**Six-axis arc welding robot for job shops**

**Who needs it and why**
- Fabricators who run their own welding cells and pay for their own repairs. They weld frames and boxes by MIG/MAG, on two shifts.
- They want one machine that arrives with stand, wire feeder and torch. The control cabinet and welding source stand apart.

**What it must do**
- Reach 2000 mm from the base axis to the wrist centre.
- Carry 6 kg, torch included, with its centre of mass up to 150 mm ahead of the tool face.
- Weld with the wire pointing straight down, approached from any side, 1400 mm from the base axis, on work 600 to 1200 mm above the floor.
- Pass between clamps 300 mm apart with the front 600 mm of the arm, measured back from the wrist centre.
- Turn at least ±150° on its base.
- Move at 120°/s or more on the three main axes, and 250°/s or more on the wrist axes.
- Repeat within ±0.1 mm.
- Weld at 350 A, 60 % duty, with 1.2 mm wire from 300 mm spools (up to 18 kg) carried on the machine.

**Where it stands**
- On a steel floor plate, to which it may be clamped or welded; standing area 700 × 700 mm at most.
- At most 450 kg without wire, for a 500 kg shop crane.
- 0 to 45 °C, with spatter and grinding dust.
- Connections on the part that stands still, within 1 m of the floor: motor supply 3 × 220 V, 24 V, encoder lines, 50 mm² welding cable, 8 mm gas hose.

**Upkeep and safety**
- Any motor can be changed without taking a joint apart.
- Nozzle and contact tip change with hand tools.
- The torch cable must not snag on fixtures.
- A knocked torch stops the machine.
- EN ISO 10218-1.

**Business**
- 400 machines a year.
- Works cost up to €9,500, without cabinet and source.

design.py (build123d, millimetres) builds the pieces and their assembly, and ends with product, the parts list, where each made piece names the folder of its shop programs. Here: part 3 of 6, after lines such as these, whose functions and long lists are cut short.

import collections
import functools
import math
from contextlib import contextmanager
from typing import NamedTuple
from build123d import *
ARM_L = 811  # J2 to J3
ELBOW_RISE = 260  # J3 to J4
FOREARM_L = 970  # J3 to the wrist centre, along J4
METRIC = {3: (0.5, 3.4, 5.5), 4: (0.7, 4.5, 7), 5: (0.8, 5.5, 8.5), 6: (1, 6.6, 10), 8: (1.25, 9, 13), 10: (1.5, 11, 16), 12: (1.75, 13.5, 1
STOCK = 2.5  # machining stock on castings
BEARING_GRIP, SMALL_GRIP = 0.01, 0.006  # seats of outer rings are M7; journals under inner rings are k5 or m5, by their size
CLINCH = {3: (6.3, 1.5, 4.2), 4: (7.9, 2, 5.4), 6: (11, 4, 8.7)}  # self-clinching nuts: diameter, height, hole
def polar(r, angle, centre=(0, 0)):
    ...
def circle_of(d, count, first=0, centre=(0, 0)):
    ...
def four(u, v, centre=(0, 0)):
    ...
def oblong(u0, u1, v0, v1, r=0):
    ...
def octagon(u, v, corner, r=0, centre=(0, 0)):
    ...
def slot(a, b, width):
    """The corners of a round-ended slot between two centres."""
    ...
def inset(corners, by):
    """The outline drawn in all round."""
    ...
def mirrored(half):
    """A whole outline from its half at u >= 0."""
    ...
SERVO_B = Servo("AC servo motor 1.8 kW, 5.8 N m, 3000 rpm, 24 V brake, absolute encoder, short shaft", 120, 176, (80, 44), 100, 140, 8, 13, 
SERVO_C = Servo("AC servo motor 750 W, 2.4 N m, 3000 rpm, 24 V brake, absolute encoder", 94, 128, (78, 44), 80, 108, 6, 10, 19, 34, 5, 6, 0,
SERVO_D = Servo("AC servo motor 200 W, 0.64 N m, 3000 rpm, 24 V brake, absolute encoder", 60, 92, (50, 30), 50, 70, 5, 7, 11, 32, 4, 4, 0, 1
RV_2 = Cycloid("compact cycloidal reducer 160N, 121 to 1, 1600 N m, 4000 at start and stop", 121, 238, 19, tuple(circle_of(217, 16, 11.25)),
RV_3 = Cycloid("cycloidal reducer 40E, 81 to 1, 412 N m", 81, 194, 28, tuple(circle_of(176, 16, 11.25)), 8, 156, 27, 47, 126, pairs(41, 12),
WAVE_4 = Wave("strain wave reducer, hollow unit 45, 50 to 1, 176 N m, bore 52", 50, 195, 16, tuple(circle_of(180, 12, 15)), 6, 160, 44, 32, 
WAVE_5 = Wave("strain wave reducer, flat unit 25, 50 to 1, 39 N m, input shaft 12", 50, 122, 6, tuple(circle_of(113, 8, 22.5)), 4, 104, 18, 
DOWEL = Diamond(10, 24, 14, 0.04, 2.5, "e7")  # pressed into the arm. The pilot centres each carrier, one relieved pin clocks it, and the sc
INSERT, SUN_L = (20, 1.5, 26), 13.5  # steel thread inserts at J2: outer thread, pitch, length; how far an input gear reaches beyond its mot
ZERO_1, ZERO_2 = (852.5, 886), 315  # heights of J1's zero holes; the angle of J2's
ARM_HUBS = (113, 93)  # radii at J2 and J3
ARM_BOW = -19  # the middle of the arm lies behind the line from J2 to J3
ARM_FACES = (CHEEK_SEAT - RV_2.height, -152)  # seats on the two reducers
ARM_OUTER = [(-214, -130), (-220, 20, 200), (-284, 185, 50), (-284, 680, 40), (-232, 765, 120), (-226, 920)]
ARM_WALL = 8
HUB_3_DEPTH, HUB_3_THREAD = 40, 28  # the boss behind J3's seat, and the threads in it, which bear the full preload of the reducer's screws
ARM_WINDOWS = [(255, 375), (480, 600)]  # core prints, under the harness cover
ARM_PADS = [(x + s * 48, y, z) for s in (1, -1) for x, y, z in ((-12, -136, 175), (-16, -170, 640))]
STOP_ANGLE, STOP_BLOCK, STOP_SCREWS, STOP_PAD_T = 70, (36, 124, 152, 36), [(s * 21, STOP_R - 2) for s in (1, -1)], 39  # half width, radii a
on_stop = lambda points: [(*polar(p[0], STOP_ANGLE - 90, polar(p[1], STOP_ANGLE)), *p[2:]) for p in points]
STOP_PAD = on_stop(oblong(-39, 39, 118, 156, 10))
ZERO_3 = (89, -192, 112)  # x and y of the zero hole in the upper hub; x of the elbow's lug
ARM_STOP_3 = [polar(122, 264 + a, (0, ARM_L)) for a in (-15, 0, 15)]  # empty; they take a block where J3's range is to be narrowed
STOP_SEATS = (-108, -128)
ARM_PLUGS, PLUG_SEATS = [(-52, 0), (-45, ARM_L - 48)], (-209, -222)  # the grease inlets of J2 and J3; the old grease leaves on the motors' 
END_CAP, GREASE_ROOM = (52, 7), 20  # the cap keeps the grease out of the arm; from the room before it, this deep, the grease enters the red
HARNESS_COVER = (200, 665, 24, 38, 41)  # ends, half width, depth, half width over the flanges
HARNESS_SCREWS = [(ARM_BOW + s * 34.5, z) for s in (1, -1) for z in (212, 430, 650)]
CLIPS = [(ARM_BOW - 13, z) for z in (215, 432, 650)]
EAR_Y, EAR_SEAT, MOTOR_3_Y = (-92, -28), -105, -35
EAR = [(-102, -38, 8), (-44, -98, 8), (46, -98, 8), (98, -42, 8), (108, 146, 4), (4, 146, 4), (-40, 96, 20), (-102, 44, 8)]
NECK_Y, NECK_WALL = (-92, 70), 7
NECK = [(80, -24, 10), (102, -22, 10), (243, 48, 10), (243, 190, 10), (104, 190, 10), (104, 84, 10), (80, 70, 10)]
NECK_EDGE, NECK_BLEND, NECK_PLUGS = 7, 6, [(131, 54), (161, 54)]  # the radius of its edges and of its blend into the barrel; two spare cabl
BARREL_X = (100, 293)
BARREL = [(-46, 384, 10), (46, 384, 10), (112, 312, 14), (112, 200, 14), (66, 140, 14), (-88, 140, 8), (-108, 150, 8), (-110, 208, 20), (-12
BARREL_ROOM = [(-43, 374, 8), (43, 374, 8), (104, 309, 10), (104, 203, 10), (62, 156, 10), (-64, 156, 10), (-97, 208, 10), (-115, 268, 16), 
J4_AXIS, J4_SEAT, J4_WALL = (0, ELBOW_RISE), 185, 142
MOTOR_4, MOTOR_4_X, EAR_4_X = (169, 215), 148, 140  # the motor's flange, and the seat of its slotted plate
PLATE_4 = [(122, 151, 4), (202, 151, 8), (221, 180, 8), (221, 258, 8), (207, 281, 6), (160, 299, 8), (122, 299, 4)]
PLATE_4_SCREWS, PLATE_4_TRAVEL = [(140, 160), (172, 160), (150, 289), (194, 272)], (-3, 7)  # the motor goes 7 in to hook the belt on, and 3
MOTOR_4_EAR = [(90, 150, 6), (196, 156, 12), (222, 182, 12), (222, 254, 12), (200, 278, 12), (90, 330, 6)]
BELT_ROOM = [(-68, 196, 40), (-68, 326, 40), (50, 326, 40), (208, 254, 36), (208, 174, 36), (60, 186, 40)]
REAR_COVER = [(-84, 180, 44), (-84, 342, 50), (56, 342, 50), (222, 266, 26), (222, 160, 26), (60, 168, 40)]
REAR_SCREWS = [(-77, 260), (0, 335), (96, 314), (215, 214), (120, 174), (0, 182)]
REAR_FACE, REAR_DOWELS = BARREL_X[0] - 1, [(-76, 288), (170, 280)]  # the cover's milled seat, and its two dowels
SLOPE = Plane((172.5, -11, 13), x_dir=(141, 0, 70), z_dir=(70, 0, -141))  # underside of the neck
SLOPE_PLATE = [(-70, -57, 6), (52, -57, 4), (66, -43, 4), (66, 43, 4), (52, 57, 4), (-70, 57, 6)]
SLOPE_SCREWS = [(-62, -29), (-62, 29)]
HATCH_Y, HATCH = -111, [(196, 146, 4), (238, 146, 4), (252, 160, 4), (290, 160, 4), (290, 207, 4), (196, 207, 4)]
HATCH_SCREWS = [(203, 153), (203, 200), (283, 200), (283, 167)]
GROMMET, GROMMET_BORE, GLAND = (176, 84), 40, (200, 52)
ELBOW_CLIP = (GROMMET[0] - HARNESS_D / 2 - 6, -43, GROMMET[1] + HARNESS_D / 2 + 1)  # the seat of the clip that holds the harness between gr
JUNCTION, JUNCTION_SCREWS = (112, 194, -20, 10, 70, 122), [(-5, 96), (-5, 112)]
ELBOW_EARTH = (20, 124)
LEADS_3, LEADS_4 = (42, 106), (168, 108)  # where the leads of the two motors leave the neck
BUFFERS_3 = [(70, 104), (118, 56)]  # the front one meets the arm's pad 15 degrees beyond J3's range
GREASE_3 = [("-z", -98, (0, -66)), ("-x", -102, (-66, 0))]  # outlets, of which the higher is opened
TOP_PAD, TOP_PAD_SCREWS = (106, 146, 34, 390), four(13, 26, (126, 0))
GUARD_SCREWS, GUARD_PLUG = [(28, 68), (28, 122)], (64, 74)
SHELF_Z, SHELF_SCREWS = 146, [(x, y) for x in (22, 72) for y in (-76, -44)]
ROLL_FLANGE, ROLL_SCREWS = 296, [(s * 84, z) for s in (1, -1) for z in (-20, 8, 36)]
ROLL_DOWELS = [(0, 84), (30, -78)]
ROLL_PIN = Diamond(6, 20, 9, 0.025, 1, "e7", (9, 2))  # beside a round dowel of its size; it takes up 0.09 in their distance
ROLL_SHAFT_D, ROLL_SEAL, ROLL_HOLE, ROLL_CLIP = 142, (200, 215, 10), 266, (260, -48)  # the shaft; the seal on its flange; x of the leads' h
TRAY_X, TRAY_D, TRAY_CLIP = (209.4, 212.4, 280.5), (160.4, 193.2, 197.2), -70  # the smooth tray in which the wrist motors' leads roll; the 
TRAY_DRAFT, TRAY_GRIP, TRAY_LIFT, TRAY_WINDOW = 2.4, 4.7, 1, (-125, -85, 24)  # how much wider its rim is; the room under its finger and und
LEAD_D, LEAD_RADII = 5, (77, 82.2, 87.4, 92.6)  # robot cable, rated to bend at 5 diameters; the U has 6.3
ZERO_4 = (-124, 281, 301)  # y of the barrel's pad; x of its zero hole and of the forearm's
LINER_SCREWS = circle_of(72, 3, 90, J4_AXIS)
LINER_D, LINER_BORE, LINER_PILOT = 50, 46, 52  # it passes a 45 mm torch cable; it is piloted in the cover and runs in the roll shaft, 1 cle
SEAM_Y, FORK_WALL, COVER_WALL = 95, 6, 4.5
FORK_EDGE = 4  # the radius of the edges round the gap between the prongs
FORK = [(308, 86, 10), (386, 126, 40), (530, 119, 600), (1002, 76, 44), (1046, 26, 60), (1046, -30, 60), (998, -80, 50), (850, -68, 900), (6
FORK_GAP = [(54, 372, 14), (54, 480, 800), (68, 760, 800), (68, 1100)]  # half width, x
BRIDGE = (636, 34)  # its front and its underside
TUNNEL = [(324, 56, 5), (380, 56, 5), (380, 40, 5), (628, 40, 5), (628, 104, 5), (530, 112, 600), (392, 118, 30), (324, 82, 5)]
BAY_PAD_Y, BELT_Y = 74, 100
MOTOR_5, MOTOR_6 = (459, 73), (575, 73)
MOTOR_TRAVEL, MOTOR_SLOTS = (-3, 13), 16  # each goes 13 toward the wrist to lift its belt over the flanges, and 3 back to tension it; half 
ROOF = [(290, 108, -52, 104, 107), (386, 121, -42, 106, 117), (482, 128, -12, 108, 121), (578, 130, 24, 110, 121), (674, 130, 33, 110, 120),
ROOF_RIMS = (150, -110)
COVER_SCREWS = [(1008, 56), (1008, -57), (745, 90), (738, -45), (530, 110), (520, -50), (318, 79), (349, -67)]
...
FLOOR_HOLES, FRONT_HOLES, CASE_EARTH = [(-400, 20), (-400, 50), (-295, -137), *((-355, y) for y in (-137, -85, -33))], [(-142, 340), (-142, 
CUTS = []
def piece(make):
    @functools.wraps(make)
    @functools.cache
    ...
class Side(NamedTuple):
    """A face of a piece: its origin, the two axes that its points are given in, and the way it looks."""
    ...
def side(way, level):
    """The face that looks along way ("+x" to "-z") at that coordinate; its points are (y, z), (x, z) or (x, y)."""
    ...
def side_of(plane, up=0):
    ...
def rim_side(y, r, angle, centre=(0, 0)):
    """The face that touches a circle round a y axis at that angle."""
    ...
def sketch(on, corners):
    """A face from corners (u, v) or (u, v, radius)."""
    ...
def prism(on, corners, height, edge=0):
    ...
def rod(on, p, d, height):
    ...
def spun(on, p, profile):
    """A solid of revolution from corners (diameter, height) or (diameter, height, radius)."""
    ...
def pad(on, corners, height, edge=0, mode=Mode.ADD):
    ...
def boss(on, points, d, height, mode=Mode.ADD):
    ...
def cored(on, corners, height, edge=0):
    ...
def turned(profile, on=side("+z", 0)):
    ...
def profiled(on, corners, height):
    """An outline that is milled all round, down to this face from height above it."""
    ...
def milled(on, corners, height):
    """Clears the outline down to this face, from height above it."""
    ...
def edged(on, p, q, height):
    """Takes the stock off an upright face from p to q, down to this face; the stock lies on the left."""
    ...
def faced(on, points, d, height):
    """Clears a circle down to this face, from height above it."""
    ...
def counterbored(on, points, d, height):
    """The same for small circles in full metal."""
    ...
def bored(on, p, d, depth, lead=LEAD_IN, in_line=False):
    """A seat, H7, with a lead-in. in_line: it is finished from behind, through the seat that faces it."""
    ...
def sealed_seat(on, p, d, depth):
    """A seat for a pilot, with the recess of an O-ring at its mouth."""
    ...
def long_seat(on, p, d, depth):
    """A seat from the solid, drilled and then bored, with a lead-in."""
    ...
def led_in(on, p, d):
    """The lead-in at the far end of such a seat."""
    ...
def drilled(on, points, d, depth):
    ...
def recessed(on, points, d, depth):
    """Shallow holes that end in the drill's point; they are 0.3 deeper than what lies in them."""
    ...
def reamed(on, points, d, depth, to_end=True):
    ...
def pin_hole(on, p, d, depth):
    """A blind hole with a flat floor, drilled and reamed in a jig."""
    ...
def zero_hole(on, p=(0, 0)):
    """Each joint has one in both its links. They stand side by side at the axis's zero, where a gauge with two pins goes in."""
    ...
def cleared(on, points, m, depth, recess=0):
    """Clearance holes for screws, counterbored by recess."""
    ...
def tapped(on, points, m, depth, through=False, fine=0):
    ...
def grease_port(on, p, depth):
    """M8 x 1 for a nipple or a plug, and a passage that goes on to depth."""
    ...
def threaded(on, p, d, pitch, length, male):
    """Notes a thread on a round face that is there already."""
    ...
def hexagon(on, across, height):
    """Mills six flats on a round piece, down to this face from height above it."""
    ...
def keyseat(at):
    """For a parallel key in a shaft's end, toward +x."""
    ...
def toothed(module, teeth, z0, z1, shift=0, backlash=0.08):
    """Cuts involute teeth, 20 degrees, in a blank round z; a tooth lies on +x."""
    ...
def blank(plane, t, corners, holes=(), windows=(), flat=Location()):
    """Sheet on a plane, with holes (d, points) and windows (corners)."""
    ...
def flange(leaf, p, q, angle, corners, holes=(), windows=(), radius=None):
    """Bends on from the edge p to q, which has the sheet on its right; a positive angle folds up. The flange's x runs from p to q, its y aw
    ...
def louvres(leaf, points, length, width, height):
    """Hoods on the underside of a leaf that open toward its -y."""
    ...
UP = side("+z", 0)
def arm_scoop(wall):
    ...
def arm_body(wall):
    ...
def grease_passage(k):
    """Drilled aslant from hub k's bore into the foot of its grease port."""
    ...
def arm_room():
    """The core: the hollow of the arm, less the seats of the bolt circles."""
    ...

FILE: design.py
@functools.cache
def arm_casting():
    with BuildPart() as arm:
        add(arm_body(0))
        boss(side("+y", ARM_FACES[0] + 3 + STOCK), [(0, 0)], RV_2.pilot + 3, 40, Mode.SUBTRACT)  # the reducer's nose lies in the hub
        boss(side("+y", -165), [(0, ARM_L)], RV_3.carrier + 16, 165 + ARM_FACES[1] + 3 + STOCK)
        pad(side("+y", STOP_SEATS[0] + STOCK), STOP_PAD, -STOP_PAD_T - STOCK)
        pad(side("+y", -171), [(-60, 689, 11), (-50, 713, 11), (-12, 700, 30), (30, 704, 11), (34, 678, 11), (-14, 674, 40)], 171 + STOP_SEATS[1] + STOCK)
        for x, y, z in ARM_PADS:
            pad(side("-y", y + 4), oblong(x - 11, x + 11, z - 20, z + 20, 10), 20, 3)
        add(arm_scoop(0), mode=Mode.SUBTRACT)
        add(spun(side("-y", -222), (0, ARM_L), [(0, 0), (84, 0, 4), (108, 22), (0, 22)]), mode=Mode.SUBTRACT)
        cored(side("+x", ZERO_3[0]), slot((ZERO_3[1] - 6, ARM_L), (ZERO_3[1] + 6, ARM_L), 12), 10)
        add(arm_room(), mode=Mode.SUBTRACT)
        for z0, z1 in ARM_WINDOWS:
            cored(side("-y", -264), oblong(ARM_BOW - 20, ARM_BOW + 20, z0, z1, 19), 30)
        boss(side("+y", ARM_FACES[1] - HUB_3_DEPTH - 4), [(0, 0), (0, ARM_L)], END_CAP[0] - 5, 100, Mode.SUBTRACT)
        boss(side("-y", PLUG_SEATS[1]), ARM_PLUGS[1:], 20, 40, Mode.SUBTRACT)
    return arm.part

@piece
def make_lower_arm():
    outer, stop_2, stop_3 = side("-y", ARM_OUTER[2][0]), *(side("+y", y) for y in STOP_SEATS)
    with BuildPart() as arm:
        add(arm_casting())
        for y, z, reducer in zip(ARM_FACES, (0, ARM_L), (RV_2, RV_3)):
            seat = side("+y", y)
            faced(seat.up(3), [(0, z)], *((RV_2.pilot + 6, 26) if reducer is RV_2 else (reducer.carrier + 22, STOCK)))
            bored(seat.up(3), (0, z), reducer.carrier, 3)
            m, pitch, depth = INSERT if reducer is RV_2 else (reducer.out_m, 0, HUB_3_THREAD)
            tapped(seat, [(u, z + v) for u, v in reducer.out_screws], m, depth + 2 * bool(pitch), fine=pitch)
            bored(seat, (0, z), END_CAP[0], GREASE_ROOM + END_CAP[1])
            reamed(seat, [(u, z + v) for u, v in reducer.dowels], DOWEL.d, DOWEL.shank + 2)
        milled(stop_2, on_stop(oblong(-56, 56, 104, 172, 8)), STOCK)
        tapped(stop_2, on_stop(STOP_SCREWS), 12, 30)
        pin_hole(stop_2, *on_stop([(0, STOP_SCREWS[0][1])]), 16, 21)
        milled(stop_3, oblong(-80, 54, 658, 724, 8), STOCK)
        tapped(stop_3, ARM_STOP_3, 10, 20)
        tapped(outer, HARNESS_SCREWS, 5, ARM_WALL, through=True)
        for k, (y, plug) in enumerate(zip(PLUG_SEATS, ARM_PLUGS)):
            grease_passage(k)
            tapped(side("-y", y), [plug], 8, 11, fine=1)
        zero_hole(rim_side(-132, ARM_HUBS[0], ZERO_2))
        zero_hole(side("+x", ZERO_3[0]), (ZERO_3[1], ARM_L))
    return arm.part


@piece
def make_arm_stop():  # the stops hold the drives' peak torque; as on all such robots, they are renewed after a hit at speed
    half, inner, outer, height = STOP_BLOCK
    with BuildPart() as stop:
        profiled(side("+z", 0), oblong(-half, half, inner, outer, 6), height)
        cleared(side("+z", height), STOP_SCREWS, 12, height, 12)
        reamed(side("+z", height), [(0, STOP_SCREWS[0][1])], 16, height)
    return stop.part


@piece
def make_harness_cover():
    z0, z1, half, depth, wide = HARNESS_COVER
    t, length = 1.5, z1 - z0
    with BuildPart() as cover:
        back = blank(Plane((ARM_BOW, ARM_OUTER[2][0] - depth, 0), x_dir=(1, 0, 0), z_dir=(0, -1, 0)), t, oblong(t - half, half - t, z0, z1), [(METRIC[3][1], [(x - ARM_BOW, z) for x, z in CLIPS])])
        for s, ends in ((1, (z1, z0)), (-1, (z0, z1))):
            wall = flange(back, *((s * (half - t), z) for z in ends), -90, oblong(0, length, 0, depth - 3 * t))
            holes = [(abs(z - ends[0]), x - ARM_BOW - half - 2 * t) for x, z in HARNESS_SCREWS if x > ARM_BOW]
            flange(wall, (0, depth - 3 * t), (length, depth - 3 * t), 90, [(0, 0), (length, 0), (length, wide - half - 2 * t, 3), (0, wide - half - 2 * t, 3)], [(METRIC[5][1], holes)])
    return cover.part


# ================================================================ Elbow
@functools.cache
def elbow_casting():
    (rear, front), x, z = BARREL_X, NECK[2][0], BARREL[4][1]
    with BuildPart() as elbow:
        pad(side("+y", EAR_Y[0]), EAR, EAR_Y[1] - EAR_Y[0], 3)
        pad(side("+y", NECK_Y[0] + 0.5), NECK, NECK_Y[1] - NECK_Y[0], NECK_EDGE)
        pad(side("+y", NECK_Y[0] + NECK_EDGE), [(x - 2, z - 8), (x, z - 8), (x, z, NECK_BLEND), (x + 8, z), (x + 8, z + 2), (x - 2, z + 2)], NECK_Y[1] - NECK_Y[0] - 2 * NECK_EDGE)
        pad(side_of(SLOPE, -1), inset(SLOPE_PLATE, -6), 3.5)  # a rim round the neck's plate
        cored(side_of(SLOPE), inset(SLOPE_PLATE, -1.5), 3)
        pad(side("+x", rear), BARREL, front - rear - 2, 4)
        pad(side("+x", rear), MOTOR_4_EAR, EAR_4_X - rear + STOCK)
        land = side("+x", REAR_FACE - STOCK)
        add(prism(land, REAR_COVER, 8) & (prism(land, BARREL, 8) + prism(land, MOTOR_4_EAR, 8)))  # seat of the belt cover
        boss(side("+x", front - 20), [J4_AXIS], 226, 20 + STOCK)
        boss(side("-y", EAR_Y[0] + 10), [(0, 0)], RV_3.flange, 10 + EAR_Y[0] - EAR_SEAT + STOCK)
        pad(side("+z", 378), oblong(*TOP_PAD[:2], -TOP_PAD[2], TOP_PAD[2], 4), TOP_PAD[3] - 378 + STOCK)
        pad(side("+z", SHELF_Z - 20), oblong(8, 86, -89, -31, 4), 20 + STOCK)
        pad(side("-y", -84), inset(HATCH, -0.5), -84 - HATCH_Y + STOCK)
        boss(side("-y", -84), [GROMMET], 84, 10 + STOCK)
        boss(side("-y", -84), BUFFERS_3, 30, -84 - EAR_SEAT + STOCK)
        pad(side("+y", ZERO_4[0]), oblong(ZERO_4[1] - 9, ZERO_4[1] + 9, ELBOW_RISE - 9, ELBOW_RISE + 9, 3), 16)
        pad(side("+x", 90), oblong(-104, -86, -9, 9, 3), ZERO_3[2] - 90)
        pad(side("+y", NECK_Y[0] + 14), inset(NECK, NECK_WALL + 1)[:3] + [(235, 146, 4), (112, 146, 4)] + inset(NECK, NECK_WALL + 1)[5:], NECK_Y[1] - NECK_Y[0] - 22, 3, Mode.SUBTRACT)
        pad(side("+z", ELBOW_CLIP[2]), oblong(ELBOW_CLIP[0] - 7, ELBOW_CLIP[0] + 7, NECK_Y[0] + 8, ELBOW_CLIP[1] + 9, 3), 48)  # rib of the harness's clip
        cored(side_of(SLOPE, 1), [(-52, -42, 8), (56, -42, 14), (56, 42, 14), (-52, 42, 8)], -14)
        cored(side("+y", MOTOR_3_Y + STOCK), octagon(66, 66, 8, 11), 20)
        add(spun(side("-y", EAR_SEAT), (0, 0), [(0, 10), (RV_3.pilot - 5, 10), (RV_3.pilot - 5, -50, 6), (SERVO_B.pilot - 5, -50), (SERVO_B.pilot - 5, -80), (0, -80)]), mode=Mode.SUBTRACT)
        cored(side("+x", rear - 10), BELT_ROOM, 10 + J4_WALL - 8 - rear)
        for x0, x1 in ((rear + 16, J4_SEAT - 20), (J4_SEAT + 8, front - 16)):
            cored(side("+x", x0), BARREL_ROOM, x1 - x0, 4)
        add(spun(side("+x", 0), J4_AXIS, [(0, J4_WALL), (WAVE_4.body - 5, J4_WALL), (WAVE_4.body - 5, J4_SEAT + STOCK), (202, J4_SEAT + STOCK, 3), (202, front + 10), (0, front + 10)]), mode=Mode.SUBTRACT)
        boss(side("+x", 120), [MOTOR_4], SERVO_C.pilot - 4, 40, Mode.SUBTRACT)
        cored(side("+z", 130), oblong(206, 234, -50, 30, 8), 50)  # wires from the neck to the room round the roll shaft
        cored(side("-y", -60), oblong(212, 274, 168, 196, 8), 60)
        boss(side("-y", -70), [GROMMET], 46, 40, Mode.SUBTRACT)
    return elbow.part


@piece
def make_elbow():
    rear, front = side("-x", REAR_FACE), side("+x", BARREL_X[1])
    right, left, seat, motor = side("-y", EAR_SEAT), side("+y", MOTOR_3_Y), side("+x", J4_SEAT), side("+x", EAR_4_X)
    hatch, pads, shelf, top = side("-y", HATCH_Y), side("-y", -94), side("+z", SHELF_Z), side("+z", TOP_PAD[3])
    with BuildPart() as elbow:
        add(elbow_casting())
        faced(right, [(0, 0)], RV_3.flange + 6, STOCK)
        sealed_seat(right, (0, 0), RV_3.pilot, RV_3.back + 1)
        tapped(right, RV_3.screws, RV_3.m, 16)
        drilled(right, [RV_3.screws[k] for k in (4, 7, 11, 12)], RV_3.m - METRIC[RV_3.m][0], EAR_Y[1] - EAR_SEAT)  # four go through, for the fixture
        faced(pads, [GROMMET], 86, STOCK)
        faced(right, BUFFERS_3, 32, STOCK)
        tapped(pads, circle_of(66, 3, 30, GROMMET), 4, 9)
        tapped(right, BUFFERS_3[:1], 12, 20)
        tapped(right, BUFFERS_3[1:], 12, NECK_Y[0] + 14 - EAR_SEAT, True)
        for way, level, p in GREASE_3:
            grease_port(side(way, level), p, 30)
        milled(hatch, oblong(186, 304, 136, 211, 6), STOCK)
        tapped(hatch, HATCH_SCREWS, 4, 9)
        milled(left, octagon(65, 65, 8, 11), STOCK)
        sealed_seat(left, (0, 0), SERVO_B.pilot, 20)
        tapped(left, SERVO_B.screws(), SERVO_B.m, 14)
        tapped(side("+y", NECK_Y[1] + 0.5), [GLAND], 12, 9, True, 1.5)
        tapped(side("+y", NECK_Y[1] + 0.5), NECK_PLUGS, 20, 9, True, 1.5)
        faced(front, [J4_AXIS], 232, STOCK)
        bored(front, J4_AXIS, ROLL_SEAL[1], ROLL_SEAL[2] + 0.5)
        bored(front.up(-ROLL_SEAL[2] - 0.5), J4_AXIS, ROLL_SEAL[0] + 4, 6, 0)
        faced(seat, [J4_AXIS], 197, STOCK)
        bored(seat, J4_AXIS, WAVE_4.body, 21)
        holes = [(u, ELBOW_RISE + v) for u, v in WAVE_4.screws]
        tapped(seat, holes, WAVE_4.m, 14)
        drilled(seat, [holes[k] for k in (0, 10, 11)], WAVE_4.m - METRIC[WAVE_4.m][0], 20)  # three go through, for the fixture
        milled(motor, oblong(114, 245, 120, 340), STOCK)
        tapped(motor, PLATE_4_SCREWS, 5, 12)
        tapped(side("+x", NECK[2][0]), GUARD_SCREWS, 5, 8, True)
        milled(rear, inset(REAR_COVER, -11), STOCK)
        tapped(rear, REAR_SCREWS, 5, 10)
        reamed(rear, REAR_DOWELS, 4, 9, False)
        edged(side("-y", -30), (-6, SHELF_Z), (86.5, SHELF_Z), 60)
        tapped(shelf, SHELF_SCREWS, 8, 18)
        edged(side("-y", TOP_PAD[2] + 1), (TOP_PAD[0] - 14, TOP_PAD[3]), (TOP_PAD[1] + 14, TOP_PAD[3]), 2 * TOP_PAD[2] + 2)
        tapped(top, TOP_PAD_SCREWS, 5, 10)
        tapped(side_of(SLOPE), SLOPE_SCREWS, 5, 8, True)
        tapped(side("-z", ELBOW_CLIP[2]), [ELBOW_CLIP[:2]], 5, 12)
        drilled(side("-x", NECK[4][0]), [LEADS_3], 22, NECK_WALL + 1)
        cleared(side("-x", NECK[4][0]), [*JUNCTION_SCREWS, ELBOW_EARTH], 4, NECK_WALL + 1)
        drilled(side("+y", NECK_Y[1] + 0.5), [LEADS_4], 22, 9)
        zero_hole(side("+x", ZERO_3[2]), (-98, 0))
        zero_hole(side("-y", ZERO_4[0]), (ZERO_4[1], ELBOW_RISE))
    return elbow.part


def cover_plate(on, corners, screws, m, holes=(), t=2):
    """A flat cover that lies on that face."""
    flip = on.u.cross(on.v).dot(on.n)
    turn = lambda points: [(p[0], flip * p[1], *p[2:]) for p in points]
    return blank(on.plane(), t, turn(corners), [(d, turn(points)) for d, points in ((METRIC[m][1], screws), *holes)])


@piece
def make_belt_plate():
    away = math.degrees(math.atan2(MOTOR_4[1] - J4_AXIS[1], MOTOR_4[0] - J4_AXIS[0]))
    slots = [slot(*(polar(run, away, p) for run in PLATE_4_TRAVEL), 6) for p in PLATE_4_SCREWS]
    with BuildPart() as plate:
        leaf = blank(side("+x", EAR_4_X).plane(), MOTOR_4_X - EAR_4_X, PLATE_4, [(SERVO_C.pilot + 0.2, [MOTOR_4])], slots)
        tapped(leaf.top(), SERVO_C.screws(MOTOR_4), SERVO_C.m, leaf.t, True)
    return plate.part


@piece
def make_neck_plate():
    with BuildPart() as plate:
        cover_plate(side_of(SLOPE), SLOPE_PLATE, SLOPE_SCREWS, 5)
    return plate.part


@piece
def make_wire_hatch():
    with BuildPart() as plate:
        cover_plate(side("-y", HATCH_Y), HATCH, HATCH_SCREWS, 4)
    return plate.part


@piece
def make_belt_cover():
    with BuildPart() as plate:
        cover_plate(side("-x", REAR_FACE), REAR_COVER, REAR_SCREWS, 5, [(LINER_PILOT, [J4_AXIS]), (4.2, REAR_DOWELS), (CLINCH[4][2], LINER_SCREWS)], 3)
    return plate.part


@piece
def make_cable_guard():
    t, lean, width = 1.5, 32, 140
    foot = (72, 56)
    head = polar(width, lean, foot)
    with BuildPart() as guard:
        plane = Plane((NECK[2][0], 0, 0), x_dir=(0, 1, 0), z_dir=(1, 0, 0))
        face = blank(plane, t, [(18, 58, 4), foot, head, (head[0] - 3, head[1] + 5), (172, 152, 10), (112, 152, 10), (84, 134, 10), (18, 134, 4)], [(METRIC[5][1], GUARD_SCREWS)])
        flange(face, head, foot, -90, [(0, 0), (width, 0), (width - 4, 22, 4), (width - 34, 30, 6), (width - 34, 110, 5), (20, 86, 5)], [(24.2, [GUARD_PLUG])])
    return guard.part


@piece
def make_grommet():
    with BuildPart() as grommet:
        turned([(GROMMET_BORE, -8), (44, -8), (45, -7), (45, 0), (80, 0), (80, 5), (78, 6), (56, 6), (52, 22), (49, 24), (GROMMET_BORE + 2, 24), (GROMMET_BORE, 22)])
        cleared(side("+z", 6), circle_of(66, 3, 30), 4, 6)
    return grommet.part


def roll_side(angle):
    """The face that touches the roll shaft at that angle, in the shaft's own frame; its points lie along the shaft and across it."""
    return side_of(Plane((*polar(ROLL_SHAFT_D / 2, angle), -J4_SEAT - WAVE_4.height), x_dir=(0, 0, 1), z_dir=(*polar(1, angle), 0)))


@piece
def make_roll_shaft():
    length, d, rim = ROLL_FLANGE - J4_SEAT - WAVE_4.height, ROLL_SHAFT_D, ROLL_SEAL[0]
    with BuildPart() as shaft:
        turned([(LINER_D + 2, 0), (WAVE_4.out + 0.05, 0), (WAVE_4.out + 0.05, -2.5), (WAVE_4.out + 1, -3), (d, -3), (d, length - 15), (rim, length - 15), (rim, length - 2), (rim - 1.5, length), (119, length), (118, length - 0.5), (118, 10), (LINER_D, 10), (LINER_D, 1)])
        cleared(side("+z", 10), WAVE_4.out_screws, WAVE_4.out_m, 10)
        tapped(side("+z", length), ROLL_SCREWS, 8, 15, True)
        reamed(side("+z", length), ROLL_DOWELS, ROLL_PIN.d, 15)
        recessed(side("+z", length), ROLL_DOWELS[1:], ROLL_PIN.collar[0] + 1, ROLL_PIN.collar[1])  # for the relieved pin's collar
        drilled(roll_side(-90), [(ROLL_HOLE, 0)], 22, 14)  # leads of the wrist motors
        tapped(roll_side(ROLL_CLIP[1]), [(ROLL_CLIP[0], 0)], 4, 12, True)
    return shaft.part


def tray_window():
    *angles, height = TRAY_WINDOW
    return prism(UP.up(TRAY_X[1]), [(0, 0), *(polar(220, angle) for angle in angles)], height)


def tray_finger(z0, z1):
    along = Side(Vector(0, 0, z0), Vector(*polar(1, TRAY_CLIP)), Vector(*polar(1, TRAY_CLIP + 90)), Vector(0, 0, 1))
    return prism(along, oblong(LEAD_RADII[0] - 3, TRAY_D[2], -5, 5), z1 - z0) & rod(UP, (0, 0), TRAY_D[1] + 1, z1)


@piece
def make_lead_tray():  # it stands on three of the reducer's screw heads, and the roll shaft's flange keeps it there
    (x0, x1, x2), (bore, inner, outer), seat, heads = TRAY_X, TRAY_D, J4_SEAT + WAVE_4.flange_t, WAVE_4.screws[::4]
    head, grip = METRIC[WAVE_4.m][2] + 0.3, x1 + TRAY_GRIP
    with BuildPart() as tray:
        add(spun(UP, (0, 0), [(bore, x0), (outer, x0), (outer + TRAY_DRAFT, x2), (inner + TRAY_DRAFT, x2), (inner, x1, 1), (bore, x1)]))
        add([spun(UP.up(seat), p, [(head + 0.2, TRAY_LIFT), (14.6, TRAY_LIFT), (15, x0 - seat), (0, x0 - seat), (0, WAVE_4.m), (head, WAVE_4.m)]) for p in heads])
        add(tray_window(), mode=Mode.SUBTRACT)
        add(tray_finger(grip, grip + 3))  # it grips the leads
        add(tray_finger(x0, grip), mode=Mode.SUBTRACT)  # the mould reaches under the finger here
    return tray.part


@piece
def make_bore_liner():
    length, d, pilot = J4_SEAT + WAVE_4.height + 16 - REAR_FACE + 3, LINER_D - 0.3, LINER_PILOT - 0.2  # acetal grows when warm
    with BuildPart() as liner:
        turned([(LINER_BORE + 3, -5), (83, -5), (84, -4.5), (84, 0), (pilot, 0), (pilot, 3), (d, 4), (d, length - 1), (d - 1.4, length), (LINER_BORE + 0.6, length), (LINER_BORE, length - 1), (LINER_BORE, -3.5)])
        cleared(side("-z", -5), circle_of(72, 3, 90), 4, 5)
    return liner.part


# ================================================================ Forearm
@functools.cache
def forearm_casting():
    root, outline = side("+x", ROLL_FLANGE - STOCK), sketch(side("+y", 0), FORK).outer_wire()
    on_skin = lambda edge: all(outline.distance_to((p.X, 0, p.Z)) < 0.01 for p in (edge @ 0.3, edge @ 0.7))
    with BuildPart() as bays:
        for way in "+-":
            on = side(way + "y", 0)
            pad(on, [(318, 76, 6), *inset(FORK, FORK_WALL)[1:-1], (318, -30, 6)], SEAM_Y + 10)
        cored(side("+z", -100), [(x, s * (y + FORK_WALL)) for s in (1, -1) for y, x in [(54, 300), *(p[:2] for p in FORK_GAP[1:])][::s]], 250)
        for way, (x, _) in (("-y", MOTOR_5), ("+y", MOTOR_6)):
            cored(side(way, 0), oblong(x - 42, x + 52, 6, 39, 6), BAY_PAD_Y + STOCK)
        boss(side("+y", -SEAM_Y - 20), COVER_SCREWS, 12, 2 * SEAM_Y + 40, Mode.SUBTRACT)
        boss(side("+y", -80 - STOCK), [WRIST_AT], 150, 164 + 2 * STOCK, Mode.SUBTRACT)
    with BuildPart() as forearm:
        pad(side("+y", -SEAM_Y - STOCK), FORK, 2 * (SEAM_Y + STOCK))
        cored(side("+z", -100), [(x, s * y, *r) for s in (1, -1) for y, x, *r in FORK_GAP[::s]], 100 + BRIDGE[1])
        cored(side("+z", 30), [(x, s * y, *r) for s in (1, -1) for y, x, *r in [(61, BRIDGE[0], 26), *FORK_GAP[2:]][::s]], 120)
        fillet([edge for edge in forearm.edges() if on_skin(edge) and max(abs(v.Y) for v in edge.vertices()) < SEAM_Y], FORK_EDGE)
        add(spun(root, (0, 0), [(0, 0), (224, 0), (224, 12), (150, 62), (0, 62)]) & prism(root, oblong(-SEAM_Y + 1, SEAM_Y - 1, -120, 120), 70))
        boss(root, [(0, 0)], 224.5, 9 + STOCK)
        boss(side("+y", -70), [WRIST_AT], 140, 9)  # seat of the J5 reducer
        boss(side("-z", ROOT_PLUG[1]), [(ROOT_PLUG[0], 0)], 22, -16)
        add(bays.part, mode=Mode.SUBTRACT)
        cored(side("+y", -BAY_PAD_Y - 5), TUNNEL, 2 * BAY_PAD_Y + 10)
        boss(root, [(0, 0)], 56, 90, Mode.SUBTRACT)
        add(spun(root, (0, 0), [(0, -1), (124, -1), (124, 8), (96, 22), (96, 66, 5), (0, 66)]), mode=Mode.SUBTRACT)
        boss(side("+y", -70), [(344, 24)], 26, 140, Mode.SUBTRACT)  # wires of the wrist motors
        boss(side("-y", 0), [WRIST_AT], WAVE_5.body - 5, 100, Mode.SUBTRACT)
        boss(side("+y", 0), [WRIST_AT], 91, 100, Mode.SUBTRACT)
        add(Pos(*DIMPLE) * Solid.make_sphere(14), mode=Mode.SUBTRACT)
    return forearm.part


def tension_screws(motor):
    return [(motor[0] + sum(MOTOR_TRAVEL) / 2 + s * MOTOR_SLOTS, 22) for s in (1, -1)]


@piece
def make_forearm():
    root, right, left = side("-x", ROLL_FLANGE), side("-y", -80), side("+y", 84)
    with BuildPart() as forearm:
        add(forearm_casting())
        for way, s, motor in (("-y", -1, MOTOR_5), ("+y", 1, MOTOR_6)):
            seam, seat = side(way, s * SEAM_Y), side(way, s * BAY_PAD_Y)
            edged(side(way, -s), (ROLL_FLANGE, -126), (ROLL_FLANGE, 126), 114)
            milled(seam, oblong(ROLL_FLANGE + 10, 1080, -110, 160, 11), STOCK)
            tapped(seam, COVER_SCREWS, 4, 10)
            milled(seat, oblong(motor[0] - 48, motor[0] + 58, 0, 45, 11), STOCK)
            tapped(seat, tension_screws(motor), 5, 9)
        faced(right, [WRIST_AT], WAVE_5.flange + 2, 15)
        bored(right, WRIST_AT, WAVE_5.body, 24)
        tapped(right, [(FOREARM_L + u, v) for u, v in WAVE_5.screws], WAVE_5.m, 9)
        faced(left, [WRIST_AT], 120, 11)
        bored(left, WRIST_AT, 96, 16, in_line=True)
        tapped(left, [(FOREARM_L + u, v) for u, v in HOUSING_SCREWS], 4, 16, True)
        reamed(root, ROLL_DOWELS, ROLL_PIN.d, 11)
        cleared(root, ROLL_SCREWS, 8, 22)
        tapped(side("+x", FORK_GAP[0][1]), CONDUIT_SCREWS, 4, 8)
        tapped(side("-z", ROOT_PLUG[1]), [(ROOT_PLUG[0], 0)], 8, 10, fine=1)
        zero_hole(side("-y", -112.25), (ZERO_4[2], 0))
        zero_hole(side("+x", FORK[4][0]), (ZERO_5[0], 0))
    return forearm.part


def roof_at(x, z):
    (x0, *a), (x1, *b) = next(pair for pair in zip(ROOF, ROOF[1:]) if x <= pair[1][0])
    y, crease, *rims = (p + (q - p) * (x - x0) / (x1 - x0) for p, q in zip(a, b))
    return y + (rims[z < crease] - y) * (z - crease) / (ROOF_RIMS[z < crease] - crease)


def cover_roof(wall):
    high, low = ROOF_RIMS
    return Solid.make_loft([Wire.make_polygon([(x, y - wall, z), (x, top - wall, high), (x, 40, high), (x, 40, low), (x, bottom - wall, low)]) for x, y, z, top, bottom in ROOF])


def cover_skin():
    """The left cover's outer body: a rim that rolls over into the roof."""
    outline = sketch(side("+y", 0), [(*p[:2], max(p[2], 14)) for p in FORK]).outer_wire()
    spots = [(outline @ (k / 160), outline % (k / 160)) for k in range(160)]
    turn = math.copysign(1, sum(p.X * t.Z - p.Z * t.X for p, t in spots))
    rings = []
    for draw, below, level in ((0, 0, 84), (0.4, 9, 0), (1.3, 5.2, 0), (3, 2.6, 0), (5.4, 1, 0), (8.5, -1.2, 0), (8.5, 0, 140)):
        points = [p + Vector(-t.Z, 0, t.X) * turn * draw for p, t in spots]
        rings.append(Wire([Edge.make_spline([(p.X, level or roof_at(p.X, p.Z) - below, p.Z) for p in points], periodic=True, parameters=list(range(161)))]))
    return Solid.make_loft(rings, ruled=True) & cover_roof(0)


@functools.cache
def cover_casting():
    with BuildPart() as room:
        pad(side("+y", 70), inset(FORK, FORK_WALL), 70)
        boss(side("+y", 70), COVER_SCREWS, 18, 70, Mode.SUBTRACT)
        add(cover_roof(COVER_WALL), mode=Mode.INTERSECT)
    with BuildPart() as cover:
        add(cover_skin())
        add(Compound([prism(side("+y", 100), slot(a, b, 13), 40) for a, b in COVER_GROOVES]) - cover_roof(1.3), mode=Mode.SUBTRACT)
        add(room.part, mode=Mode.SUBTRACT)
        cored(side("-y", SEAM_Y - STOCK), oblong(280, 1080, -110, 160), 50)
    return cover.part


@piece
def make_left_cover():
    out = side("+y", SEAM_Y + 5)
    with BuildPart() as cover:
        add(cover_casting())
        milled(side("-y", SEAM_Y), oblong(280, 1080, -110, 160), STOCK)
        faced(out, COVER_SCREWS[2:], 9, 32)
        for x, z in COVER_SCREWS[:2]:  # the two at the tip lie in open slots
            milled(out, slot((x, z), polar(20, math.degrees(math.atan2(z, x - FOREARM_L)), (x, z)), 9), 32)
        drilled(out, COVER_SCREWS, METRIC[4][1], 5 + STOCK)
    return cover.part


@piece
def make_right_cover():
    left = make_left_cover()
    with BuildPart() as cover:
        mirror(left, about=Plane.XZ)
    return cover.part


@piece
def make_motor_plate():
    drop, half = MOTOR_5[1] - tension_screws(MOTOR_5)[0][1], (MOTOR_TRAVEL[1] - MOTOR_TRAVEL[0]) / 2
    with BuildPart() as plate:
        slots = [slot((x - half, -drop), (x + half, -drop), METRIC[5][1]) for x in (MOTOR_SLOTS, -MOTOR_SLOTS)]
        leaf = blank(Plane.XY, 5, mirrored([(30.5, -drop - 10, 4), (30.5, 30.5, 4)]), [(SERVO_D.pilot + 0.2, [(0, 0)])], slots)
        tapped(leaf.top(), SERVO_D.screws(), SERVO_D.m, 5, True)
    return plate.part


@piece
def make_conduit_plate():
    with BuildPart() as plate:
        cover_plate(side("+x", FORK_GAP[0][1]), oblong(-39, 39, -60, 30, 6), CONDUIT_SCREWS, 4, [(44, [(0, CONDUIT[0][1])])])
    return plate.part


@piece
def make_bearing_housing():
    seat, face = 65 - BEARING_GRIP, TRUNNION_Y + V_RING_L - 84  # the V-ring's lip runs on that face
    with BuildPart() as housing:
        turned([(72, face), (95, face), (95.92, face + 0.5), (95.92, 0), (118, 0), (118, 4), (60, 4), (60, 2), (seat, 2), (seat, -5.5), (66, -6), (72, -6)])
        cleared(side("+z", 4), HOUSING_SCREWS, 4, 4)
    return housing.part


# ================================================================ Wrist
@functools.cache
def wrist_casting():
    (x0, x1), (outer, inner) = RING_X, CHEEK_5
    with BuildPart() as wrist:
        pad(side("+x", x0), octagon(*RING_HALF, 12), x1 - x0 + STOCK)
        pad(side("+y", outer + 3), [(0, 44), (0, -44), (x0 + 4, -40), (x0 + 4, 40)], inner - outer - 3)
        boss(side("+y", outer - STOCK), [(0, 0)], 100, inner - outer + STOCK + 0.5)
        for s in (1, -1):  # ribs along the cheek
            pad(side("+z", s * 46 - 4), [(18, outer + 4, 3), (x0 + 4, outer + 4), (x0 + 4, -26), (60, -36, 20), (18, inner - 1, 3)], 8)
        pad(side("+y", outer + 1), oblong(-9, 9, 44, ZERO_5[1], 2), inner - outer - 1)
        boss(side("+y", 25), [(0, 0)], 72, TRUNNION_Y - 25 + STOCK)
        boss(side("+x", 10), [(J6_SHAFT_Y, 0)], 29.5, x0 - 8)
        pad(side("+y", 32), [(0, 30), (0, -30), (x0 + 4, -24), (x0 + 4, 24)], 20)
        add(spun(side("+x", 0), (0, 0), [(0, 60), (56, 60), (56, 93), (87, 93, 3), (87, 130), (0, 130)]), mode=Mode.SUBTRACT)
        boss(side("+y", 32.5), [(0, 0)], 41, 50, Mode.SUBTRACT)
    return wrist.part

@piece
def make_wrist_body():
    front, right, left = side("+x", RING_X[1]), side("-y", CHEEK_5[0]), side("+y", TRUNNION_Y)
    floor, seat, (_, sleeve, collar) = front.up(-21), side("+x", SLEEVE_X[1]), SLEEVE_D
    with BuildPart() as wrist:
        add(wrist_casting())
        milled(front, oblong(-90, 90, -92, 92), STOCK)
        bored(front, (0, 0), 100, 3)
        bored(front.up(-3), (0, 0), 92, 18, 0)
        bored(floor, (0, 0), HUB_SEAL[1], RING_X[1] - 21 - HUB_SEAL_X)
        bored(front, SLEEVE_AT, collar + 0.5, RING_X[1] - SLEEVE_X[1], 0)
        counterbored(floor, SLEEVE_CLAMPS, 10, 21)
        long_seat(seat, SLEEVE_AT, sleeve, SLEEVE_X[1] - 18)
        tapped(floor, SLEEVE_CLAMPS, 4, 9)
        tapped(front, PLATE_SCREWS, 5, 13)
        faced(right, [(0, 0)], 118, STOCK)
        bored(right, (0, 0), WAVE_5.out, 2)
        cleared(right.up(-2), WAVE_5.out_screws, WAVE_5.out_m, 17)
        faced(left, [(0, 0)], 78, STOCK)
        bored(left, (0, 0), 46, 36)
        tapped(left, TRUNNION_SCREWS, 4, 11)
        drilled(side("+y", 52), [(u, v) for u, v in WAVE_5.out_screws if u > 20], 8, 20)  # a driver reaches two of the reducer's screws through the arm
        tapped(side("-x", -36), [(J6_SHAFT_Y, 0)], 10, 14, True, 1)  # the way to the crown gear's screw
        zero_hole(side("+z", ZERO_5[1]), (0, sum(CHEEK_5) / 2))
    return wrist.part


@piece
def make_wrist_plate():
    x, ring, end, (_, seal, wide) = RING_X[1] + PLATE_GAP, RING_X[1] + 10, FLANGE_X - 4, FLANGE_SEAL
    with BuildPart() as plate:
        turned([(101, x), (156, x), (156, PLATE_X), (114, PLATE_X), (114, end - 1), (112, end), (seal + 1, end), (seal, end - 0.5), (seal, end - wide - 0.5), (92, end - wide - 0.5), (92, ring), (100, ring), (100, x + 0.5)])
        add(prism(side("+z", x), octagon(*RING_HALF, 12), end - x), mode=Mode.INTERSECT)
        CUTS.append(("outline", side("-z", PLATE_X), octagon(*RING_HALF, 12), PLATE_X - x))
        cleared(side("+z", PLATE_X), PLATE_SCREWS, 5, PLATE_X - x, 4.5)
        zero_hole(side("+x", RING_HALF[0]), (0, ring - 1))
    return plate.part


@piece
def make_plate_gasket():
    with BuildPart() as gasket:
        blank(Plane.XY, GASKET_T, octagon(*RING_HALF, 12), [(101, [(0, 0)]), (METRIC[5][1], PLATE_SCREWS)])
    return gasket.part


@piece
def make_trunnion():
    seat, journal, end = 28 - BEARING_GRIP, 50 + BEARING_GRIP, TRUNNION_END - TRUNNION_Y
    inner, outer = BEVEL_BEARINGS[0] + 8 - TRUNNION_Y, BEVEL_BEARINGS[1] - TRUNNION_Y
    (rim, thick), seal = TRUNNION_FLANGE, PINION_SEAL[1]
    with BuildPart() as trunnion:
        turned([(40, -3), (45, -3), (45.97, -2.5), (45.97, 0), (rim, 0), (rim, thick - 0.5), (rim - 1, thick), (journal, thick), (journal, end - 0.5), (49, end), (29, end), (seat, end - 0.5), (seat, outer), (seal + 0.6, outer), (seal, outer - 0.5), (seal, inner), (seat, inner), (seat, 4.5), (29, 4), (40, 4)])
        cleared(side("+z", thick), TRUNNION_SCREWS, 4, thick)
    return trunnion.part


@piece
def make_pinion_shaft():  # its hardened journal is the needles' race
    tip, (x0, x1), (x2, x3) = J6_TEETH[0] + 2 + 2 * J6_SHIFT, CROWN_X, PINION_X
    with BuildPart() as shaft:
        turned([(0, x0), (SHAFT_END - 1, x0), (SHAFT_END, x0 + 0.5), (SHAFT_END, x1), (JOURNAL - 0.6, x1), (JOURNAL, x1 + 0.5), (JOURNAL, x2), (tip, x2), (tip, x3), (0, x3)])
        toothed(1, J6_TEETH[0], x2, x3, J6_SHIFT, J6_PLAY)
        keyseat(CROWN_KEY)
        tapped(side("-z", x0), [(0, 0)], 4, 10)
    return shaft.part


@piece
def make_eccentric_sleeve():
    (x0, x1, x2), (bore, d, collar), centre = SLEEVE_X, SLEEVE_D, (0, ECCENTRIC)
    with BuildPart() as sleeve:
        turned([(0, x0), (d - 1, x0), (d - 0.02, x0 + 0.5), (d - 0.02, x1), (collar, x1), (collar, x2), (0, x2)])
        long_seat(side("+z", x2), centre, bore - 0.02, x2 - x0)
        led_in(side("-z", x0), centre, bore - 0.02)
        milled(side("+z", x1 + 0.5), oblong(10.4, 18, -1.6, 1.6, 1.5), x2 - x1 - 0.5)  # a pin turns it by this notch
    return sleeve.part


@piece
def make_bearing_spacer():  # the seal's lip runs on it, and anaerobic sealant closes its bore
    length, d = BEVEL_BEARINGS[1] - BEVEL_BEARINGS[0] - 8, PINION_SEAL[0]
    with BuildPart() as spacer:
        turned([(JOURNAL + 0.1, 0), (d - 1, 0), (d, 0.8), (d, length), (JOURNAL + 0.1, length)])
    return spacer.part


@piece
def make_flange_gear():
    tip, hub, rear = J6_TEETH[1] + 2 - 2 * J6_SHIFT, HUB_SEAL[0], HUB_SEAL_X - 2
    with BuildPart() as gear:
        turned([(TOOL_BORE + 1, rear), (hub - 1.5, rear), (hub, rear + 2), (hub, 98), (tip, 98), (tip, 110), (77, 110), (77, 113), (70, 113), (70, 128.2), (69, 128.7), (TOOL_BORE, 128.7), (TOOL_BORE, rear + 0.5)])
        toothed(1, J6_TEETH[1], 98, 110, -J6_SHIFT, J6_PLAY)
        tapped(side("+z", 128.7), HUB_SCREWS, 5, 12)
    return gear.part


@piece
def make_tool_flange():  # 46 bore, six M5 on 68, dowel 4, pilot 80
    with BuildPart() as flange_:
        turned([(71, 126), (79, 126), (80, 126.5), (80, FLANGE_X - 0.5), (79, FLANGE_X), (TOOL_BORE + 1, FLANGE_X), (TOOL_BORE, FLANGE_X - 0.5), (TOOL_BORE, 129), (70.03, 129), (70.03, 126.5)])
        cleared(side("+z", FLANGE_X), HUB_SCREWS, 5, FLANGE_X - 129, 7)
        tapped(side("+z", FLANGE_X), TOOL_SCREWS, 5, 10)
        reamed(side("+z", FLANGE_X), [TOOL_DOWEL], TOOL_PIN.d, TOOL_PIN.shank + 1, False)
    return flange_.part


# ================================================================ Torch
@piece
def make_torch_adapter():
    x, bore = SENSOR_X[0], SENSOR_PILOTS[0]
    with BuildPart() as adapter:
        turned([(81, FLANGE_X - 2), (119, FLANGE_X - 2), (121, FLANGE_X - 1), (121, x - 0.5), (120, x), (bore + 1, x), (bore, x - 0.5), (bore, FLANGE_X), (80.05, FLANGE_X), (80.05, FLANGE_X - 1.5)])
        cleared(side("+z", x), TOOL_SCREWS, 5, x - FLANGE_X, 7)
        tapped(side("+z", x), SENSOR_SCREWS, 5, 12)
        reamed(side("+z", x), [TOOL_DOWEL], TOOL_PIN.d, x - FLANGE_X)
        zero_hole(side("+x", 60.5), (0, (FLANGE_X + x) / 2))
    return adapter.part


@piece
def make_torch_body():  # of laminate: it insulates neck and cable from the robot
    x, (start, end), (socket, _, stop), pilot, flange_x = SENSOR_X[1], PLUG_X, CABLE_SOCKET, SENSOR_PILOTS[1] - 0.04, SENSOR_X[1] + HOLDER_FLANGE
    with BuildPart() as body:
        turned([(socket + 1, x - PILOT_L), (pilot - 1, x - PILOT_L), (pilot, x - PILOT_L + 0.5), (pilot, x), (72, x), (72, flange_x), (44, flange_x), (44, NUT_X[0] - 2), (39, NUT_X[0] - 2), (39, NUT_X[0] + 2), (42, NUT_X[0] + 2), (42, end - 1.5), (39, end), (29, end), (28, end - 0.5), (28, start - 0.5), (20, start - 0.5), (20, stop), (socket, stop), (socket, x - PILOT_L + 0.5)])
        threaded(side("+z", end), (0, 0), 42, 1.5, end - NUT_X[0] - 2, True)
        cleared(side("+z", flange_x), HOLDER_SCREWS, 5, HOLDER_FLANGE)
        reamed(side("+z", flange_x), [HOLDER_DOWEL], 4, HOLDER_FLANGE)
        cleared(side("+y", 22), CABLE_SCREWS, 5, 7, 2)
        reamed(side("+y", 22), [(0, NECK_PIN[2])], NECK_PIN[0], 9)
    return body.part


def boot_pads():
    return [prism(side("-y", -36), oblong(-half, half, z0, z1, 3), 36) & spun(UP, (0, 0), [(d - 8, z0), (d, z0), (d, z1), (d - 8, z1)]) for d, half, z0, z1 in BOOT_PADS]


@piece
def make_boot():
    x0, x1 = BOOT[0][1], BOOT[-1][1]
    with BuildPart() as boot:
        turned([*BOOT, (41.6, x1), (41.6, 339), (81, 333, 8), (81, 280), (100, 276, 6), (112, 258, 20), (113, x0)])  # stretched 5 % on the torch body, 2.5 % on the sensor
        add(boot_pads())
    return boot.part


@piece
def make_neck_nut():
    x0, x1 = NUT_X
    with BuildPart() as nut:
        turned([(42, x0), (57, x0), (62, x0 + 6), (62, x0 + 20), (55, x1 - 2), (51, x1), (30.4, x1), (30.4, x0 + 38), (42.6, x0 + 38), (42.6, x0 + 33), (42, x0 + 33)])
        threaded(side("-z", x0), (0, 0), 42, 1.5, 33, False)
        faced(side("+z", x0 + 6), circle_of(68, 10), 12, x1 - x0)  # flutes
    return nut.part


@piece
def make_neck_plug():
    (start, x), (pin, _, at), bore = PLUG_X, NECK_PIN, NECK_BORE + 0.1
    with BuildPart() as plug:
        turned([(bore, start), (26, start), (27.95, start + 1), (27.95, x), (38, x), (38, x + 6), (30, x + 6), (30, NUT_X[1] + 0.3), (NECK_D + 0.1, NUT_X[1] + 0.3), (NECK_D + 0.1, NECK_X), (bore, NECK_X)])
        milled(side("+y", 10.5), oblong(-pin / 2 - 0.01, pin / 2 + 0.01, start - pin, at + pin, pin / 2), 3.5)  # the slot for the pin
    return plug.part


@piece
def make_neck_collar():
    x = NUT_X[1] + 0.3
    with BuildPart() as collar:
        turned([(NECK_D + 0.1, x), (44, x), (44, x + 8), (47, x + 8), (47, x + 16), (44, x + 18), (34, x + 18), (NECK_D + 2, x + 25), (NECK_D + 0.1, x + 25)])
        tapped(side("+y", 23.5), [(0, COLLAR_SCREW)], 4, 12, True)
    return collar.part


NECK_OUT = Pos(0, -NECK_R, NECK_X + NECK_RUN) * Rot(NECK_BEND, 0, 0) * Pos(0, NECK_R, 0)  # the end of the bend


@piece
def make_neck_tube(outer, inner, start, end):
    """From a place on the straight to a distance beyond the bend."""
    with BuildPart() as tube:
        with BuildLine() as path:
            run = Line((0, 0, start), (0, 0, NECK_X + NECK_RUN))
            bend = TangentArc(run @ 1, NECK_OUT.position, tangent=(0, 0, 1))
            Line(bend @ 1, (NECK_OUT * Pos(0, 0, end)).position)
        with BuildSketch(Plane.XY.offset(start)):
            Circle(outer / 2)
            Circle(inner / 2, mode=Mode.SUBTRACT)
        sweep(path=path.wire())
    return tube.part


@piece
def make_neck():
    tube = make_neck_tube(NECK_D, NECK_BORE, NECK_X, NECK_END)
    with BuildPart() as neck:
        add(tube)
        threaded(side_of(Plane(NECK_OUT), NECK_END), (0, 0), *NECK_THREAD, NECK_END - LOCK_NUT_AT[0], True)
    return neck.part


@piece
def make_neck_core():
    tube, end, (m, pitch, length) = make_neck_tube(CORE_D, CORE_BORE, CORE_X, CORE_END), side_of(Plane(NECK_OUT), CORE_END), CORE_THREAD
    with BuildPart() as core:
        add(tube)
        boss(end, [(0, 0)], m, -length - 2, Mode.SUBTRACT)
        threaded(end, (0, 0), m, pitch, length + 2, False)
    return core.part


def union(start, flats, end):
    """A brass sleeve on the neck's thread, with a hexagon at its start."""
    m, pitch = NECK_THREAD
    turned([(m, start), (UNION_FLATS - 1, start), (UNION_D, start + 1.2), (UNION_D, end - 1), (UNION_D - 2, end), (m, end)])
    threaded(side("-z", start), (0, 0), m, pitch, end - start, False)
    hexagon(side("-z", flats), UNION_FLATS, flats - start)


@piece
def make_seat_nut():
    with BuildPart() as nut:
        union(*LOCK_NUT_AT)
    return nut.part


@piece
def make_nozzle_seat():
    with BuildPart() as seat:
        union(*SEAT_AT)
    return seat.part


@piece
def make_insulator():  # between seat and nozzle, which touches nothing live. Its nose keeps spatter from the threads, and its bore centres the core
    (start, end, nose), (d, guard), rear, front = INSULATOR_X, INSULATOR_D, SEAT_AT[2], NOZZLE_AT[0]
    bore, room, floor = CORE_D + 0.2, CORE_SLEEVE[0] + 0.2, CORE_SLEEVE[2] + 1
    with BuildPart() as body:
        add(spun(UP, (0, 0), [(room, start), (d, start), (d, rear), (NOZZLE_D - 1, rear), (NOZZLE_D - 1, front), (d, front), (d, end), (guard, end), (guard, nose - 1), (guard - 2, nose), (bore, nose), (bore, floor + 1), (room, floor)]))
    return body.part


@piece
def make_insulator_thread(length):
    (m, pitch), relief = NECK_THREAD, 2.5
    with BuildPart() as sleeve:
        add(spun(UP, (0, 0), [(INSULATOR_D[0], 0), (m - 2, 0), (m - 2, relief), (m, relief), (m, length - 1), (m - 2, length), (INSULATOR_D[0], length)]))
        threaded(UP.up(length), (0, 0), m, pitch, length - relief, True)
    return sleeve.part


@piece
def make_tip_holder():  # screwed hard against the core's end, which takes its current and its heat
    (m, pitch, length), floor = CORE_THREAD, TIP_AT - 18
    start, relief = CORE_END - length, CORE_END - 2
    with BuildPart() as holder:
        turned([(HOLDER_BORE, start), (m - 1.4, start), (m, start + 0.7), (m, relief), (m - 1.4, relief), (m - 1.4, CORE_END), (CORE_D, CORE_END), (CORE_D, TIP_AT - 1), (CORE_D - 2, TIP_AT), (0, TIP_AT), (0, floor), (HOLDER_BORE, floor)])
        threaded(side("-z", start), (0, 0), m, pitch, relief - start, True)
        tapped(side("+z", TIP_AT), [(0, 0)], 6, TIP_AT - floor, True)
        hexagon(side("+z", TIP_AT - 10), 13, 10)
        drilled(side("+x", CORE_D / 2), [(0, floor - 6)], 3, CORE_D)  # gas holes
    return holder.part


@piece
def make_nozzle():
    (m, pitch), (x0, taper, x1), d, length = NECK_THREAD, NOZZLE_AT, NOZZLE_D, 13
    rings = [p for x in (NOZZLE_KNURL[0] - 2, NOZZLE_KNURL[1]) for p in ((d, x), (d - 0.8, x), (d - 0.8, x + 2), (d, x + 2))]
    with BuildPart() as nozzle:
        turned([(m, x0), (d, x0), *rings, (d, taper), (26, x1), (20, x1), (m - pitch, taper), (m - pitch, x0 + length + 3), (m + 0.4, x0 + length + 3), (m + 0.4, x0 + length), (m, x0 + length)])
        threaded(side("-z", x0), (0, 0), m, pitch, length, False)
        CUTS.append(("knurl", d, *NOZZLE_KNURL))
    return nozzle.part


# ================================================================ Wire feeder
@piece
def make_feeder_shelf():
    x0, x1, y0, y1 = SHELF
    with BuildPart() as shelf:
        deck = blank(Plane.XY.offset(SHELF_Z), SHELF_T, [(x0, y0, 8), (x1, y0 + 8, 5), (x1, -30, 5), (0, -30, 30), (-84, y1 - 12), (-96, y1 - 12), (-96, y1), (x0, y1)], [(METRIC[8][1], SHELF_SCREWS)])
        flange(deck, (x0, y1), (-96, y1), -90, [(0, 0), (-96 - x0, 0), (-96 - x0, 50, 5), (0, 50, 5)], [(9, [(u, 32) for u in (30, 60, 150, 190)])], radius=12)
        cleared(deck.top(), CASE_SCREWS + FRAME_SCREWS, 6, SHELF_T)
    return shelf.part


def roof_run(t, reach):
    """The flat lengths of a 45 degree corner and of the top that follows it, and the height at which the wall ends."""
    setback = 2 * t * math.tan(math.radians(22.5))
    return CASE_CORNER * math.sqrt(2) - 2 * setback, reach - CASE_CORNER - setback, CASE_Z[1] - CASE_CORNER - setback


def hinge_screws(hand):
    return [(x + s * HINGE_SCREWS, LID_Y + hand * HINGE_SCREWS) for x in HINGES_X for s in (1, -1)]


def catch_screws():
    return [(CATCH_AT[0] - u, CATCH_AT[1] - v) for u, v in CATCH_SCREWS]


@piece
def make_feeder_case():
    t, (x0, x1), (y0, y1), low = CASE_T, CASE_X, CASE_Y, CASE_Z[0] + 2 * CASE_T
    length, (corner, top, high) = x1 - x0, roof_run(CASE_T, LID_Y - 2 - y0)
    with BuildPart() as case:
        wall = blank(Plane((0, y0, 0), x_dir=(-1, 0, 0), z_dir=(0, 1, 0)), t, oblong(-x1, -x0, low, high), [(METRIC[4][1], [(-CASE_EARTH[0], CASE_EARTH[1])])])
        louvres(wall, [(-x, z) for x, z in LOUVRES], 68, 14, 6)
        slope = flange(wall, (-x1, high), (-x0, high), 45, oblong(0, length, 0, corner))
        flange(slope, (0, corner), (length, corner), 45, oblong(0, length, 0, top), [(CLINCH[4][2], [(x1 - x, top + 2 + y - LID_Y) for x, y in hinge_screws(-1)])])
        flat = lambda points: [(x - x0, y - y0 - 2 * t) for x, y in points]
        flange(wall, (-x0, low), (-x1, low), 90, oblong(0, length, 0, y1 - y0 - 2 * t), [(CLINCH[6][2], flat(CASE_SCREWS)), (METRIC[6][1], flat(FRAME_SCREWS)), (10.5, flat([*REAR_COUPLINGS, VALVE_AT, *FLOOR_HOLES])), (CLINCH[3][2], flat(catch_screws()))])
    return case.part


@piece
def make_feeder_frame():
    t, (x0, x1), (z0, z1) = CASE_T, CASE_X, (CASE_Z[0] + CASE_T, CASE_Z[1] - CASE_T)
    depth, height, corner = PARTITION_Y - t - CASE_Y[0] - 2 * t, z1 - z0, CASE_CORNER - 0.6
    end = lambda flip: [(height - u if flip else u, v, r) for u, v, r in ((0, 0, 0), (height, 0, 0), (height, depth - corner, 0), (height - corner, depth, 0), (2, depth, 0), (0, depth - 2, 0))]
    flat = lambda points: [(z1 - z, PARTITION_Y - 2 * t - y) for y, z in points]
    tab = (FRAME_SCREWS[0][0] - 12, FRAME_SCREWS[-1][0] + 12)
    with BuildPart() as frame:
        wall = blank(Plane((0, PARTITION_Y, 0), x_dir=(1, 0, 0), z_dir=(0, -1, 0)), t, [(x0 + 2 * t, z0), (tab[0] - 3, z0), (tab[0] - 3, z0 + 3 * t), (tab[0], z0 + 3 * t), (tab[0], z0 + 2 * t), (tab[1], z0 + 2 * t), (tab[1], z0 + 3 * t), (tab[1] + 3, z0 + 3 * t), (tab[1] + 3, z0), (x1 - 2 * t, z0), (x1 - 2 * t, z1), (x1 - 14, z1), (x1 - 14, z1 - 4), (x0 + 14, z1 - 4), (x0 + 14, z1), (x0 + 2 * t, z1)], [(68, [WIRE_DRIVE]), (25, [FEEDER_LEADS]), (METRIC[4][1], DRIVE_SCREWS)])
        flange(wall, (x1 - 2 * t, z1), (x1 - 2 * t, z0), 90, end(True), [(22, flat([CONTROL_SOCKET])), (STUD_HOLE, flat([CURRENT_STUD])), (10.5, flat(COUPLINGS)), (4, flat(FRONT_HOLES)), (CLINCH[4][2], flat(FRONT_SCREWS + LEAD_BLOCK_SCREWS)), (CLINCH[3][2], flat(four(13, 13, CONTROL_SOCKET)))])
        flange(wall, (tab[1], z0 + 2 * t), (tab[0], z0 + 2 * t), -90, oblong(0, tab[1] - tab[0], 0, 24), [(CLINCH[6][2], [(tab[1] - x, y - PARTITION_Y - t) for x, y in FRAME_SCREWS])])
        flange(wall, (x0 + 2 * t, z0), (x0 + 2 * t, z1), 90, end(False))
    return frame.part


@piece
def make_feeder_plate():
    y, z, w, h = FRONT_PLATE
    with BuildPart() as plate:
        cover_plate(side("+x", CASE_X[1]), [(y - w / 2 + 2, 346, 2), (y - 12, 346), (y - 12, z - h / 2, 2), (y + w / 2, z - h / 2, 2), (y + w / 2, 362, 2), (y - w / 2 + 2, 362, 2)], FRONT_SCREWS, 4, t=1)
    return plate.part
